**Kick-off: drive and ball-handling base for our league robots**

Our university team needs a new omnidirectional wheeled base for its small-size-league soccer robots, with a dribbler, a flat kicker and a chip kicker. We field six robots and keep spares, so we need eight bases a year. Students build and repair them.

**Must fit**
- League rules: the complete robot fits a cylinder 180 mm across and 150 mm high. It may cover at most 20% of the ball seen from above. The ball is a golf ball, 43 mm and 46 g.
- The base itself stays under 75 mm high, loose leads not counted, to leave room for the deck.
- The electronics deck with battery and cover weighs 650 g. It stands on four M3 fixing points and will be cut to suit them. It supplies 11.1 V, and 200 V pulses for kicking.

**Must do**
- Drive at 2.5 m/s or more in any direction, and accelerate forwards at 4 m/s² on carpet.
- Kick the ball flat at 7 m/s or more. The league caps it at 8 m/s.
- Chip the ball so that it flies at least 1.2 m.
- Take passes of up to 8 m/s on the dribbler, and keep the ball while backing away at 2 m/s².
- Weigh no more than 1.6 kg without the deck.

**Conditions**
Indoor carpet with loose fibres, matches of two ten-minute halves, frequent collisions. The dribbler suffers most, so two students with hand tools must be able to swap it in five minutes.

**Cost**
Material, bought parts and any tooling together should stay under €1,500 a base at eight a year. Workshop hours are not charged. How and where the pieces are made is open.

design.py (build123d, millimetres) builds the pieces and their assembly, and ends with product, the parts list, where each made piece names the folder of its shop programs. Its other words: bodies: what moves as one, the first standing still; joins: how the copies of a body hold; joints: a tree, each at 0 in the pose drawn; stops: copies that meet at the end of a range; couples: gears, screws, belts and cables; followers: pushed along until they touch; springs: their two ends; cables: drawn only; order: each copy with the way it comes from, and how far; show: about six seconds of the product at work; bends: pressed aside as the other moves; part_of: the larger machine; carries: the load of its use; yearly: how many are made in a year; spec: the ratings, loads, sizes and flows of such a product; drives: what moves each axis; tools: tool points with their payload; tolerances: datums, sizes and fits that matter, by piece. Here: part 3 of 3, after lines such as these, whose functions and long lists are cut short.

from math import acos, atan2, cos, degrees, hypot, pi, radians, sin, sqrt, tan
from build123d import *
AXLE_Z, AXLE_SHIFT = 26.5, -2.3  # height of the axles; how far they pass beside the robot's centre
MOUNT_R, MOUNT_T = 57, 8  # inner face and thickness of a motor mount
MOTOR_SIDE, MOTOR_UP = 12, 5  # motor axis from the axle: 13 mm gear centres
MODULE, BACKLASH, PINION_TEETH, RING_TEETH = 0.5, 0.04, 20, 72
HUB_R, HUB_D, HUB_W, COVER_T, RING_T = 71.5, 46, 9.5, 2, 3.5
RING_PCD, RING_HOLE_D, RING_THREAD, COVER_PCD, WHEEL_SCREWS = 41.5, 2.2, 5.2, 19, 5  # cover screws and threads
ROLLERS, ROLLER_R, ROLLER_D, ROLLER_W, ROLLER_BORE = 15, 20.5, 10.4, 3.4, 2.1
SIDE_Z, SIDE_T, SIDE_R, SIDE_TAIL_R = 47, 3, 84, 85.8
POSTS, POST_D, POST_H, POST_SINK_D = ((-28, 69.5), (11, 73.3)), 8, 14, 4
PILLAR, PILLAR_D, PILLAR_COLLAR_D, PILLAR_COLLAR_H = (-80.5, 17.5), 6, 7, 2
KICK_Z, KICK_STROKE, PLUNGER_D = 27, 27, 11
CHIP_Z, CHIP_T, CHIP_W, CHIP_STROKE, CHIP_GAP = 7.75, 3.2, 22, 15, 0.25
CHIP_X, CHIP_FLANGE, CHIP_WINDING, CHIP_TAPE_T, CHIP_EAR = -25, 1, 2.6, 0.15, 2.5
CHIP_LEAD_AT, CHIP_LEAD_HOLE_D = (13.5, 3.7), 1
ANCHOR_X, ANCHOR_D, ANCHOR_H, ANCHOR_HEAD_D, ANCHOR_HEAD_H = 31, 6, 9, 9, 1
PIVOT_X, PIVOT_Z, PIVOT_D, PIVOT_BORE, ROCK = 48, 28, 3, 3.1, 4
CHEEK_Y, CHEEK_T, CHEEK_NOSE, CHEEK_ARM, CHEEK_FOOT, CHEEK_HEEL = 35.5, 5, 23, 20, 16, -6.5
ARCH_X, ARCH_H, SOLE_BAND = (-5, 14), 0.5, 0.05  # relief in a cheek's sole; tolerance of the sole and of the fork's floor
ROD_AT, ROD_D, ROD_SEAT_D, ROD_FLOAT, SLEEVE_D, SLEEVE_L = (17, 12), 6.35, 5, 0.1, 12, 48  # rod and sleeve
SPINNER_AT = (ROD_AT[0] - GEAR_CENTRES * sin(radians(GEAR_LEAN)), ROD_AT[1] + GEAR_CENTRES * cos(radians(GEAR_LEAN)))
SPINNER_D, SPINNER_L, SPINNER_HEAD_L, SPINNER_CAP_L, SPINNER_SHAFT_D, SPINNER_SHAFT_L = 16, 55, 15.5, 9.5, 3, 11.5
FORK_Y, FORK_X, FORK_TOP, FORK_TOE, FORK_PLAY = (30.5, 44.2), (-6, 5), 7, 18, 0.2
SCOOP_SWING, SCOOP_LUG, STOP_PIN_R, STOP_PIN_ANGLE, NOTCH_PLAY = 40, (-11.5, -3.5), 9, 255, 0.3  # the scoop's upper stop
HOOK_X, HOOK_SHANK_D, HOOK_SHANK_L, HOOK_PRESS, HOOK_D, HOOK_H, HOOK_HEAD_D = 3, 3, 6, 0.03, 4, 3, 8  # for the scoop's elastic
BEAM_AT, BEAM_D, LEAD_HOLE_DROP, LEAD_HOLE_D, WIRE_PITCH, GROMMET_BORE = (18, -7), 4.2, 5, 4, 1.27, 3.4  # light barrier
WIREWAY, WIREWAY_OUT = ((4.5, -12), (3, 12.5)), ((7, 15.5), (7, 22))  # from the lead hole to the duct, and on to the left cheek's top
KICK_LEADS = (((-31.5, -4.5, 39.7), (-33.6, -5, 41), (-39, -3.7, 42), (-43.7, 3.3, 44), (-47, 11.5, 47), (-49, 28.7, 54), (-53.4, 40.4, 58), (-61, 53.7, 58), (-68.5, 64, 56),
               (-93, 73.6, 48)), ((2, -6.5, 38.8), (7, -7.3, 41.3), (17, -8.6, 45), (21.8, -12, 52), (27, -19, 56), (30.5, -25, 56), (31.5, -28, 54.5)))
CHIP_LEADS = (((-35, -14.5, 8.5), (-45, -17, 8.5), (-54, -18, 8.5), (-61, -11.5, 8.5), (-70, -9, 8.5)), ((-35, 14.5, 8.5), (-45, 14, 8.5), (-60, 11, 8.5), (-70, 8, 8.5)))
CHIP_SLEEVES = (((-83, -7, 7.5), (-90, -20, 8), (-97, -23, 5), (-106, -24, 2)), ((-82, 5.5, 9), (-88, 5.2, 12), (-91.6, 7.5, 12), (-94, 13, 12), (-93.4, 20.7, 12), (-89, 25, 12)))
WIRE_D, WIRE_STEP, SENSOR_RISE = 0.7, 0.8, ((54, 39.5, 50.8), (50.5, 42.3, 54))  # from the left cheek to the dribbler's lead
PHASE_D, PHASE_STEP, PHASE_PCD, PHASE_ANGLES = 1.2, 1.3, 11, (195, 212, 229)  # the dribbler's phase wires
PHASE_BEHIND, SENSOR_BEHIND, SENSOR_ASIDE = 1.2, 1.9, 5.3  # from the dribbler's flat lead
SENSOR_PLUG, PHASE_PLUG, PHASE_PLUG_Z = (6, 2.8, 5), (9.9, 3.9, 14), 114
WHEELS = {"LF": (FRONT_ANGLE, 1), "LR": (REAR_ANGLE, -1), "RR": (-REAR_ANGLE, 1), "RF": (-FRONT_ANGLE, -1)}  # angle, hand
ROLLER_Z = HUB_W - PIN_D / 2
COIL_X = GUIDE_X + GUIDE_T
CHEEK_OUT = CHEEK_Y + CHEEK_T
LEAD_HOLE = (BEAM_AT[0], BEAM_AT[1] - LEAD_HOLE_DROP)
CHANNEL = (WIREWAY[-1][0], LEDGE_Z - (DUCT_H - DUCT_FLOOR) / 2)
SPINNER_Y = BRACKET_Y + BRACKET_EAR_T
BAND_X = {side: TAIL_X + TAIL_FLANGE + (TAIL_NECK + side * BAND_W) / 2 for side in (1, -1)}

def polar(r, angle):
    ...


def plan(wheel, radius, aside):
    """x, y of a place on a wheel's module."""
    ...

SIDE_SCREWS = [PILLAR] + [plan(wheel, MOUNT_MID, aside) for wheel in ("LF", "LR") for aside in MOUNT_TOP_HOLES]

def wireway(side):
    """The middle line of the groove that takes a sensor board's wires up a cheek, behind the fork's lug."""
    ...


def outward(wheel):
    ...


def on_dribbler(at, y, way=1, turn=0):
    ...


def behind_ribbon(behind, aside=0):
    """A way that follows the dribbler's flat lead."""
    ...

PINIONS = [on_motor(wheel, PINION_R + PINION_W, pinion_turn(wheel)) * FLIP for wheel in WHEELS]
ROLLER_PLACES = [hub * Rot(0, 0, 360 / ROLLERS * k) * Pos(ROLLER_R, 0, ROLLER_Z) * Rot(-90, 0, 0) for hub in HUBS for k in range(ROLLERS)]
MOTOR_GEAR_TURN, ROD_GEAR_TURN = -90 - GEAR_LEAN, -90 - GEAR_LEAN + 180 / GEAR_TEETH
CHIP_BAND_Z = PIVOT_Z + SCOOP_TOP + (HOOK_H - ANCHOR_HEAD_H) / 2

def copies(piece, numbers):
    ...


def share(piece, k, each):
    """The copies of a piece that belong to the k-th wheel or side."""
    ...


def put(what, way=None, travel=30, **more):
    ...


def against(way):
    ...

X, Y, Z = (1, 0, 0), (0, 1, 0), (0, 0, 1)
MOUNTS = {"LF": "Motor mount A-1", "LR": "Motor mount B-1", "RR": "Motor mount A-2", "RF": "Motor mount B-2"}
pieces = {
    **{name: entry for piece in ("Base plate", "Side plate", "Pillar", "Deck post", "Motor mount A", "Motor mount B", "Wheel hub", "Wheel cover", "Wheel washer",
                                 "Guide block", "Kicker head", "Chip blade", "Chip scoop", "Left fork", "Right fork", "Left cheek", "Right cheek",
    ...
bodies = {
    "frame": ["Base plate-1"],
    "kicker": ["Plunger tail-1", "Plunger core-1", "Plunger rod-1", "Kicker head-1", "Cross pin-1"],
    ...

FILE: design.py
# Set screws, wheel screws, the screws of the kickers and the plunger's studs get thread locker, which is not listed as a join
joins = [["Scoop hook-1", "Chip scoop-1", "press"], ["Chip blade-1", "Chip core-1", "glue"], ["Chip cushion-1", "Anchor post-1", "press"],
         ["Kick cushion-1", "Guide block-1", "glue"], ["Stop washer-1", "Kick cushion-1", "glue"], ["Return cushion-1", "Front support-1", "glue"],
         ["Chip bobbin-2", "Chip bobbin-1", "glue"], *[[flange, "Chip bobbin-1", "glue"] for flange in share("Chip flange", 1, 2)],
         ["Chip tape-1", "Chip winding-1", "glue"], ["Coil skid-1", "Base plate-1", "glue"],
         *[[pin, "Cross bar-1", "glue"] for pin in share("Cheek dowel", 1, 4)],  # retaining compound
         ["Stop pin-1", "Left fork-1", "press"], ["Stop pin-2", "Right fork-1", "press"], ["Scoop cushion-1", "Stop pin-1", "press"], ["Scoop cushion-2", "Stop pin-2", "press"],
         ["Cross pin-1", "Kicker head-1", "press"], ["Pivot pin-1", "Left fork-1", "press"], ["Pivot pin-2", "Right fork-1", "press"],
         ["Kick winding-1", "Kick bobbin-1", "tie"], ["Chip winding-1", "Chip bobbin-1", "tie"], ["Grommet-1", "Left cheek-1", "glue"], ["Grommet-2", "Right cheek-1", "glue"],
         *[[tape, core, "glue"] for tape in share("Coil tape", 1, 2) for core in ("Kick winding-1", "Kick bobbin-1")],
         ["Dribbler sleeve-1", "Dribbler rod-1", "glue"],
         ["Dribbler lead-1", "Dribbler motor-1", "solder"],  # the lead comes on the motor as sold
         ["Buffer-1", "Buffer bar-1", "glue"], ["Buffer-2", "Buffer bar-1", "glue"]]
joints = [
    {"name": "kick", "type": "slide", "on": "frame", "moves": "kicker", "at": [COIL_X, 0, KICK_Z], "axis": X, "range": [0, KICK_STROKE]},
    {"name": "chip", "type": "slide", "on": "frame", "moves": "chip plunger", "at": [0, 0, CHIP_Z], "axis": X, "range": [0, CHIP_STROKE]},
    {"name": "scoop", "type": "hinge", "on": "frame", "moves": "scoop", "at": [PIVOT_X, 0, PIVOT_Z], "axis": against(Y), "range": [0, SCOOP_SWING]},
    {"name": "rock", "type": "hinge", "on": "frame", "moves": "dribbler frame", "at": [PIVOT_X, 0, PIVOT_Z], "axis": against(Y), "range": [0, ROCK]},
    {"name": "dribbler", "type": "hinge", "on": "dribbler frame", "moves": "dribbler rod", "at": [PIVOT_X + ROD_AT[0], 0, PIVOT_Z + ROD_AT[1]], "axis": Y},
    {"name": "dribbler motor", "type": "hinge", "on": "dribbler frame", "moves": "dribbler output", "at": [PIVOT_X + SPINNER_AT[0], SPINNER_Y, PIVOT_Z + SPINNER_AT[1]], "axis": Y},
]
couples = [{"follows": "dribbler motor", "drive": "dribbler", "ratio": -1, "between": ["Motor gear-1", "Rod gear-1"]}]
drives = [
    {"joint": "dribbler", "by": ["Dribbler motor-1", "Dribbler shaft-1"], "rated": 0.014, "peak": 0.04, "speed": 56000},
    # a solenoid has no continuous rating: "rated" is its mean force over one stroke
    {"joint": "kick", "by": ["Kick winding-1", "Plunger core-1"], "rated": 75, "peak": 94, "speed": 8000},
    {"joint": "chip", "by": ["Chip winding-1", "Chip core-1"], "rated": 48, "peak": 84, "speed": 4000},
]
modules = []
for k, wheel in enumerate(WHEELS, 1):
    out = outward(wheel)
    bodies[f"wheel {wheel}"] = [f"Wheel hub-{k}", f"Wheel cover-{k}", f"Ring gear-{k}", *share("Cover screw", k, WHEEL_SCREWS), *share("Ring screw", k, WHEEL_SCREWS),
                                *share("Wheel bearing outer", k, 2), *share("Roller pin", k, ROLLERS)]
    bodies[f"rotor {wheel}"] = [f"Motor rotor-{k}", f"Pinion-{k}", f"Pinion screw-{k}", f"Encoder stub-{k}"]
    joins += [[f"Wheel axle-{k}", MOUNTS[wheel], "press"], [f"Encoder stub-{k}", f"Motor rotor-{k}", "glue"],
              [f"Motor tail {wheel}-1", f"Motor stator-{k}", "solder"]]  # the tail is one with the motor's Hall board
    joints += [{"name": f"wheel {wheel}", "type": "hinge", "on": "frame", "moves": f"wheel {wheel}", "at": [*plan(wheel, HUB_R + ROLLER_Z, 0), AXLE_Z], "axis": out},
               {"name": f"rotor {wheel}", "type": "hinge", "on": "frame", "moves": f"rotor {wheel}", "at": [*plan(wheel, MOUNT_R, MOTOR_SIDE), AXLE_Z + MOTOR_UP], "axis": out}]
    couples.append({"follows": f"rotor {wheel}", "drive": f"wheel {wheel}", "ratio": RING_TEETH / PINION_TEETH, "between": [f"Pinion-{k}", f"Ring gear-{k}"]})
    drives.append({"joint": f"wheel {wheel}", "by": [f"Motor stator-{k}", f"Motor rotor-{k}"], "rated": 0.18, "peak": 0.75, "speed": 6700})
    numbers, rollers = range(ROLLERS * (k - 1) + 1, ROLLERS * k + 1), []
    for n in numbers:
        pin_axis = Plane(ROLLER_PLACES[n - 1])
        bodies[f"roller {n}"] = [f"Roller-{n}", f"Tyre-{n}"]
        joins.append([f"Tyre-{n}", f"Roller-{n}", "press"])
        joints.append({"name": f"roller {n}", "type": "hinge", "on": f"wheel {wheel}", "moves": f"roller {n}", "at": list(pin_axis.origin), "axis": list(pin_axis.z_dir)})
        rollers.append({"group": f"roller {n}", "steps": [put(f"Roller-{n}"), put(f"Tyre-{n}", pin_axis.z_dir, 8), put(f"Roller pin-{n}", pin_axis.z_dir, 8)]})
    modules += [
        *rollers,
        {"group": f"wheel {wheel}", "steps": [
            put(f"Wheel hub-{k}"), *[put([f"Wheel bearing inner-{n}", f"Wheel bearing outer-{n}"], out, 15) for n in (2 * k - 1, 2 * k)],
            put([f"@roller {n}" for n in numbers], out, 15), put(f"Wheel cover-{k}", out, 15), put(share("Cover screw", k, WHEEL_SCREWS), out, 15),
            put(f"Ring gear-{k}", against(out), 10), put(share("Ring screw", k, WHEEL_SCREWS), against(out), 15)]},
        {"group": f"motor {wheel}", "steps": [
            put([f"Motor stator-{k}", f"Motor rotor-{k}"]), put(f"Motor tail {wheel}-1", Z, 15), put(f"Pinion-{k}", out, 15),
            put(f"Pinion screw-{k}", Plane(PINIONS[k - 1]).y_dir, 10), put(f"Encoder stub-{k}", against(out), 10)]},
        {"group": f"module {wheel}", "steps": [
            put(MOUNTS[wheel]), put(f"Wheel axle-{k}", out, 15), put(f"Axle screw-{k}", against(out), 15), put(f"@motor {wheel}", against(out), 20),
            put(share("Motor screw", k, 3), out, 20), put(f"@wheel {wheel}", out, 20), put(f"Wheel washer-{k}", out, 10), put(f"Wheel screw-{k}", out, 15)]},
    ]

order = [
    *modules,
    {"group": "chip plunger", "steps": [put("Chip core-1"), put("Chip blade-1", Z, 10)]},
    {"group": "chip solenoid", "steps": [
        put("Chip bobbin-1"), put("Chip bobbin-2", against(Z), 10), put("Chip flange-1", against(X), 20), put("Chip flange-2", X, 15),
        put("Chip winding-1", in_place="wound"), put("Chip tape-1", in_place="wound"), put("@chip plunger", X, 70)]},
    {"group": "chip stop", "steps": [put("Anchor post-1"), put("Chip cushion-1", against(Z), 10)]},
    {"group": "guide", "steps": [put("Guide block-1"), put("Kick cushion-1", against(X), 15), put("Stop washer-1", against(X), 15)]},
    {"group": "plunger", "steps": [put("Plunger core-1"), put("Plunger rod-1", X, 15), put("Plunger tail-1", against(X), 15)]},
    {"group": "kicker", "steps": [
        put("Kick bobbin-1"), put("Kick winding-1", in_place="wound"), put(share("Coil tape", 1, 2), in_place="wound"),
        put("Front support-1", X, 15), put("Return cushion-1", X, 10), put("@guide", against(X), 10), put("@plunger", against(X), 90), put("Key screw-1", against(Z), 25),
        put("Kicker head-1", X, 15), put("Cross pin-1", Y, 25)]},
    {"group": "buffer bar", "steps": [put("Buffer bar-1"), put(share("Buffer", 1, 2), X, 10)]},
    {"group": "rod", "steps": [put("Dribbler rod-1"), put("Dribbler sleeve-1", Y, 70), put("Rod gear-1", against(Y), 20),
                               put("Set screw-2", Plane(on_dribbler(ROD_AT, 0, 1, ROD_GEAR_TURN)).y_dir, 12)]},
    {"group": "dribbler motor", "steps": [
        put(["Dribbler motor-1", "Dribbler shaft-1"]), put("Dribbler lead-1", Y, 15), put("Motor bracket-1", against(Y), 20), put(share("Gearhead screw", 1, 3), against(Y), 20),
        put("Motor gear-1", against(Y), 15), put("Set screw-1", Plane(on_dribbler(SPINNER_AT, 0, 1, MOTOR_GEAR_TURN)).y_dir, 12)]},
    *[{"group": f"{name} cheek", "steps": [
        put(f"{name.title()} cheek-1"), put([f"Rod bearing inner-{k}", f"Rod bearing outer-{k}"], against(way), 10), put(f"Grommet-{k}", way, 10), put(f"{board} board-1", way, 10),
        put(f"Sensor cap-{k}", way, 10), put(share("Cap screw", k, 2), way, 15)]} for k, name, board, way in ((1, "left", "Emitter", Y), (2, "right", "Receiver", against(Y)))],
    {"group": "dribbler", "steps": [
        put("Cross bar-1"), put(share("Cheek dowel", 1, 2), Y, 10), put(share("Cheek dowel", 2, 2), against(Y), 10),
        put("@left cheek", Y, 15), put(share("Cheek screw", 1, 3), Y, 15), put("@rod", against(Y), 85), put("@right cheek", against(Y), 15),
        put(share("Cheek screw", 2, 3), against(Y), 15), put("@dribbler motor", Z, 30), put(share("Bracket screw", 1, 2), against(X), 15),
        put("Wire duct-1", against(Z), 35), put(share("Duct screw", 1, 2), against(Z), 15)]},
    *[{"group": f"{name} fork", "steps": [put(f"{name.title()} fork-1"), put(f"Stop pin-{k}", way, 10), put(f"Scoop cushion-{k}", way, 10)]}
      for k, name, way in ((1, "left", against(Y)), (2, "right", Y))],
    {"group": "front", "steps": [put("Chip scoop-1"), put("Scoop hook-1", Z, 10), put("@left fork", Y, 15), put("@right fork", against(Y), 15), put("@dribbler", Z, 50),
                                 put("Pivot pin-1", Y, 25), put("Pivot pin-2", against(Y), 25)]},
    *[{"group": f"side plate {k}", "steps": [put(f"Side plate-{k}"), put(share("Deck post", k, 2), Z, 10), put(share("Post screw", k, 2), against(Z), 15)]} for k in (1, 2)],
    put("Base plate-1"), put("Coil skid-1", against(Z), 10), put("@chip solenoid", Z, 15), put("@chip stop", Z, 15), put("Base screw-19", against(Z), 15),
    put("@kicker", Z, 20), put(copies("Base screw", range(1, 5)), against(Z), 15),
    put("Buffer arm-1", Y, 15), put(share("Arm screw", 1, 2), Y, 15), put("Buffer arm-2", against(Y), 15), put(share("Arm screw", 2, 2), against(Y), 15),
    put("@buffer bar", Z, 20), put(share("Bar screw", 1, 2), Y, 15), put(share("Bar screw", 2, 2), against(Y), 15),
    put(share("Pillar", 1, 2), Z, 50), put(copies("Base screw", (9, 10)), against(Z), 15),
    put("Kick elastic-1", in_place="tied"), put("Second kick elastic-1", in_place="tied"),  # all elastics are stretched and hooked on, without a knot
    *[step for k, wheel in enumerate(WHEELS) for step in (put(f"@module {wheel}", (*polar(1, WHEELS[wheel][0] + 10 * WHEELS[wheel][1]), 0), 70), put(copies("Base screw", (11 + 2 * k, 12 + 2 * k)), against(Z), 15))],
    *[step for k in (1, 2) for step in (put(f"@side plate {k}", Z, 70), put(share("Plate screw", k, len(SIDE_SCREWS)), Z, 15))],
    put("@front", Z, 70), put(copies("Base screw", range(5, 9)), against(Z), 15), put("Chip elastic-1", in_place="tied"), put("Sensor plug-1", Z, 20), put("Phase plug-1", Z, 20),
]


def run(forward, left):
    """Wheel angles that move the base so far."""
    return {f"wheel {wheel}": round(degrees((forward * sin(radians(angle)) - left * cos(radians(angle))) / AXLE_Z)) for wheel, (angle, hand) in WHEELS.items()}


def cable(d, finish, body, points):
    ways = [Vector(b) - Vector(a) for a, b in zip(points[:1] + points[:-1], points[1:] + points[-1:])]
    return {"d": d, "finish": finish, "through": [[body, [round(v, 2) for v in point], [round(v, 2) for v in way.normalized()]] for point, way in zip(points, ways)]}


def chip_lead(side, way):
    y, z = side * CHIP_LEAD_AT[0], CHIP_Z + CHIP_LEAD_AT[1]
    return [(CHIP_X + CHIP_FLANGE, y, z), (CHIP_X - CHIP_FLANGE, y, z), *way]


def phase_wire(k):
    """From the dribbler motor's end cap, up behind its flat lead."""
    x, z, _ = Vector(PIVOT_X, PIVOT_Z) + SPINNER_AT + polar(PHASE_PCD / 2, PHASE_ANGLES[k])
    rise = behind_ribbon(PHASE_BEHIND, (k - 1) * PHASE_STEP)
    return [(x, SPINNER_Y + SPINNER_L, z), (x - 2, rise[0][1], z + 1), *rise, (*rise[-1][:2], PHASE_PLUG_Z)]


def elbow(corner, before, after):
    """Three points on a wire's square bend; before and after are the ways that it runs."""
    back, on = Vector(before) * -3 * WIRE_D, Vector(after) * 3 * WIRE_D
    return [tuple(Vector(corner) + step) for step in (back, (back + on) * (1 - sqrt(0.5)), on)]


def in_groove(side, deep, aside):
    """Points of a wire in a cheek's groove, short of both its ends."""
    groove = wireway(side)
    points = [groove @ (k / 20) + (groove % (k / 20)).cross(Vector(Z)) * aside for k in range(2, 19)]
    return [(point.X, side * (CHEEK_Y + deep), point.Y) for point in points]

def sensor_wire(side, core, slot):
    """From a pad of a sensor board through the cheek and up its groove, bedded in silicone; the receiver's wires cross in the duct, and all leave at the left cheek's top."""
    (x, z), (duct_x, duct_z), sunk, aside = LEAD_HOLE, CHANNEL, side * (CHEEK_Y + WIRE_STEP), core * WIRE_STEP
    way = [(x + core * WIRE_PITCH, side * CHEEK_OUT, z), *elbow((x, sunk, z + aside), (0, -side, 0), against(X))]
    if side > 0:
        way += in_groove(1, 2 * WIRE_STEP, aside)
    else:
        slope = Plane.XZ.from_local_coords(Vector(WIREWAY_OUT[0]) - WIREWAY[-1]).normalized()
        way += [*in_groove(-1, WIRE_STEP, aside), *elbow((duct_x + aside, sunk, duct_z), Z, Y)]
        way += [*elbow((duct_x + aside, -sunk, duct_z - WIRE_D / 2 - aside / 4), Y, slope), in_groove(1, WIRE_STEP, aside)[-1]]
    way.append((*way[-1][:2], CHEEK_ARM + WIRE_STEP))
    dx, dy = polar(WIRE_D, 90 - 36 * core if side > 0 else 72 * core - 90)
    bundle = [(a + dx, b + dy, c - dy) for a, b, c in SENSOR_RISE] + [(a + dx, b + dy, c) for a, b, c in behind_ribbon(SENSOR_BEHIND, SENSOR_ASIDE)[:-1]]
    return [(PIVOT_X + a, b, PIVOT_Z + c) for a, b, c in way] + bundle + behind_ribbon(SENSOR_BEHIND, SENSOR_ASIDE + (2 - slot) * WIRE_STEP)[-1:]


# Electrics. The deck with battery, main board and capacitors stands on the four posts and is no part of the base; the leads that go to it hang free.
#   11.1 V, lithium-polymer pack, 15 A fuse: five three-phase drivers with PWM, direction and brake inputs and a current limit; together they are held to 14 A.
#     Wheel motors, 2.1 A rated: three phases on two 1 A ways each of the motor's own flat tail. The tyres slip at 1.3 A, so pushing does not stall a wheel;
#     a driver allows 9 A for 50 ms in a second, and cuts out above 2.1 A rms.
#     Dribbler motor, 1.5 A rated, 4 A peak: three 22 AWG wires and a 5 A plug.
#   5 V, 0.5 A, from the main board: Hall sensors (five ways of each flat lead); light barrier (emitter: two wires, 18 mA; receiver: three wires).
#   200 V, two 2,200 uF capacitors behind a boost converter: a 10 A slow fuse, then one IGBT and one flywheel diode for each coil, through the coil's own two leads.
#     Flat kick: 4.9 ohm, 36 A for 7 ms, ball 8 m/s. Chip: 2.5 ohm, 73 A for 9 ms, ball 4 m/s. One fires at a time, and only while the light barrier sees the ball.
#     A chip warms its coil by 5 K: the charger allows five in a row, then one in 40 s, which keeps it under 90 C.
#   The main switch and loss of the radio link cut all drivers and the charger, and a resistor bleeds the capacitors.
cables = [
    *[cable(0.5, "#3a2018 paint", "frame", list(way)) for way in (*KICK_LEADS, *map(chip_lead, (-1, 1), CHIP_LEADS))],
    *[cable(1.6, "#9a3a2a rubber", "frame", [lead[-1], *way]) for lead, way in zip(CHIP_LEADS, CHIP_SLEEVES)],
    *[cable(PHASE_D, finish, "dribbler frame", phase_wire(k)) for k, finish in enumerate(("#c8803c plastic", "white plastic", "grey plastic"))],
    *[cable(WIRE_D, "#e6dcc0 plastic", "dribbler frame", sensor_wire(side, core, slot)) for slot, (side, core) in enumerate(((1, 1), (1, -1), (-1, 1), (-1, -1), (-1, 0)))],
]

product = {
    "name": "Omnidirectional soccer robot base",
    "yearly": 8,
    "part_of": "small-size-league soccer robot",
    "pieces": pieces, "bodies": bodies, "joins": joins, "joints": joints, "couples": couples, "drives": drives, "cables": cables, "order": order,
    "stops": [{"joint": "kick", "at": 0, "between": ["Kicker head-1", "Return cushion-1"]}, {"joint": "kick", "at": KICK_STROKE, "between": ["Plunger tail-1", "Stop washer-1"]},
              {"joint": "chip", "at": 0, "between": ["Chip core-1", "Guide block-1"]}, {"joint": "chip", "at": CHIP_STROKE, "between": ["Chip blade-1", "Chip cushion-1"]},
              {"joint": "scoop", "at": SCOOP_SWING, "between": ["Chip scoop-1", "Scoop cushion-1"]},
              {"joint": "rock", "at": 0, "between": ["Left cheek-1", "Left fork-1"]}, {"joint": "rock", "at": ROCK, "between": ["Left cheek-1", "Left fork-1"]}],
    "followers": [{"joint": "scoop", "between": ["Chip scoop-1", "Chip blade-1"], "toward": -1}],
    "springs": [*[{"copy": band, "from": ["frame", [PILLAR[0], side * PILLAR[1], KICK_Z]], "to": ["kicker", [BAND_X[side], 0, KICK_Z]]}
                  for band, side in (("Kick elastic-1", 1), ("Second kick elastic-1", -1))],
                {"copy": "Chip elastic-1", "from": ["frame", [ANCHOR_X, 0, CHIP_BAND_Z]], "to": ["scoop", [PIVOT_X + HOOK_X, 0, CHIP_BAND_Z]]}],
    "bends": [["Buffer-1", "Cross bar-1"], ["Buffer-2", "Cross bar-1"]],
    "tolerances": {f"{hand} {piece}": {"features": [{"at": [(ARCH_X[1] + FORK_TOE) / 2, side * (CHEEK_Y + CHEEK_T / 2), -CHEEK_FOOT], "place": SOLE_BAND}]}
                   for hand, side in (("Left", 1), ("Right", -1)) for piece in ("cheek", "fork")},
    "carries": [{"on": share("Deck post", 1, 4), "newtons": 6.4}],
    "tools": [{"on": "Side plate-1", "at": [0, 0, SIDE_Z + SIDE_T + POST_H], "payload_kg": 0.65}],  # the load is the deck, on all four posts
    "show": [{"move": {**run(150, 0), "dribbler": 1080}, "seconds": 1.2, "steady": True}, {"move": {"rock": ROCK}, "seconds": 0.25}, {"move": {"rock": 0}, "seconds": 0.25},
             {"move": {"kick": KICK_STROKE}, "seconds": 0.7}, {"move": {"kick": 0}, "seconds": 0.9}, {"move": {**run(150, 150), "dribbler": 2160}, "seconds": 1.2, "steady": True},
             {"move": {"chip": CHIP_STROKE}, "seconds": 0.7}, {"move": {"chip": 0}, "seconds": 0.9}],
    "spec": {"volts": 11.1, "grams": 1450},
}
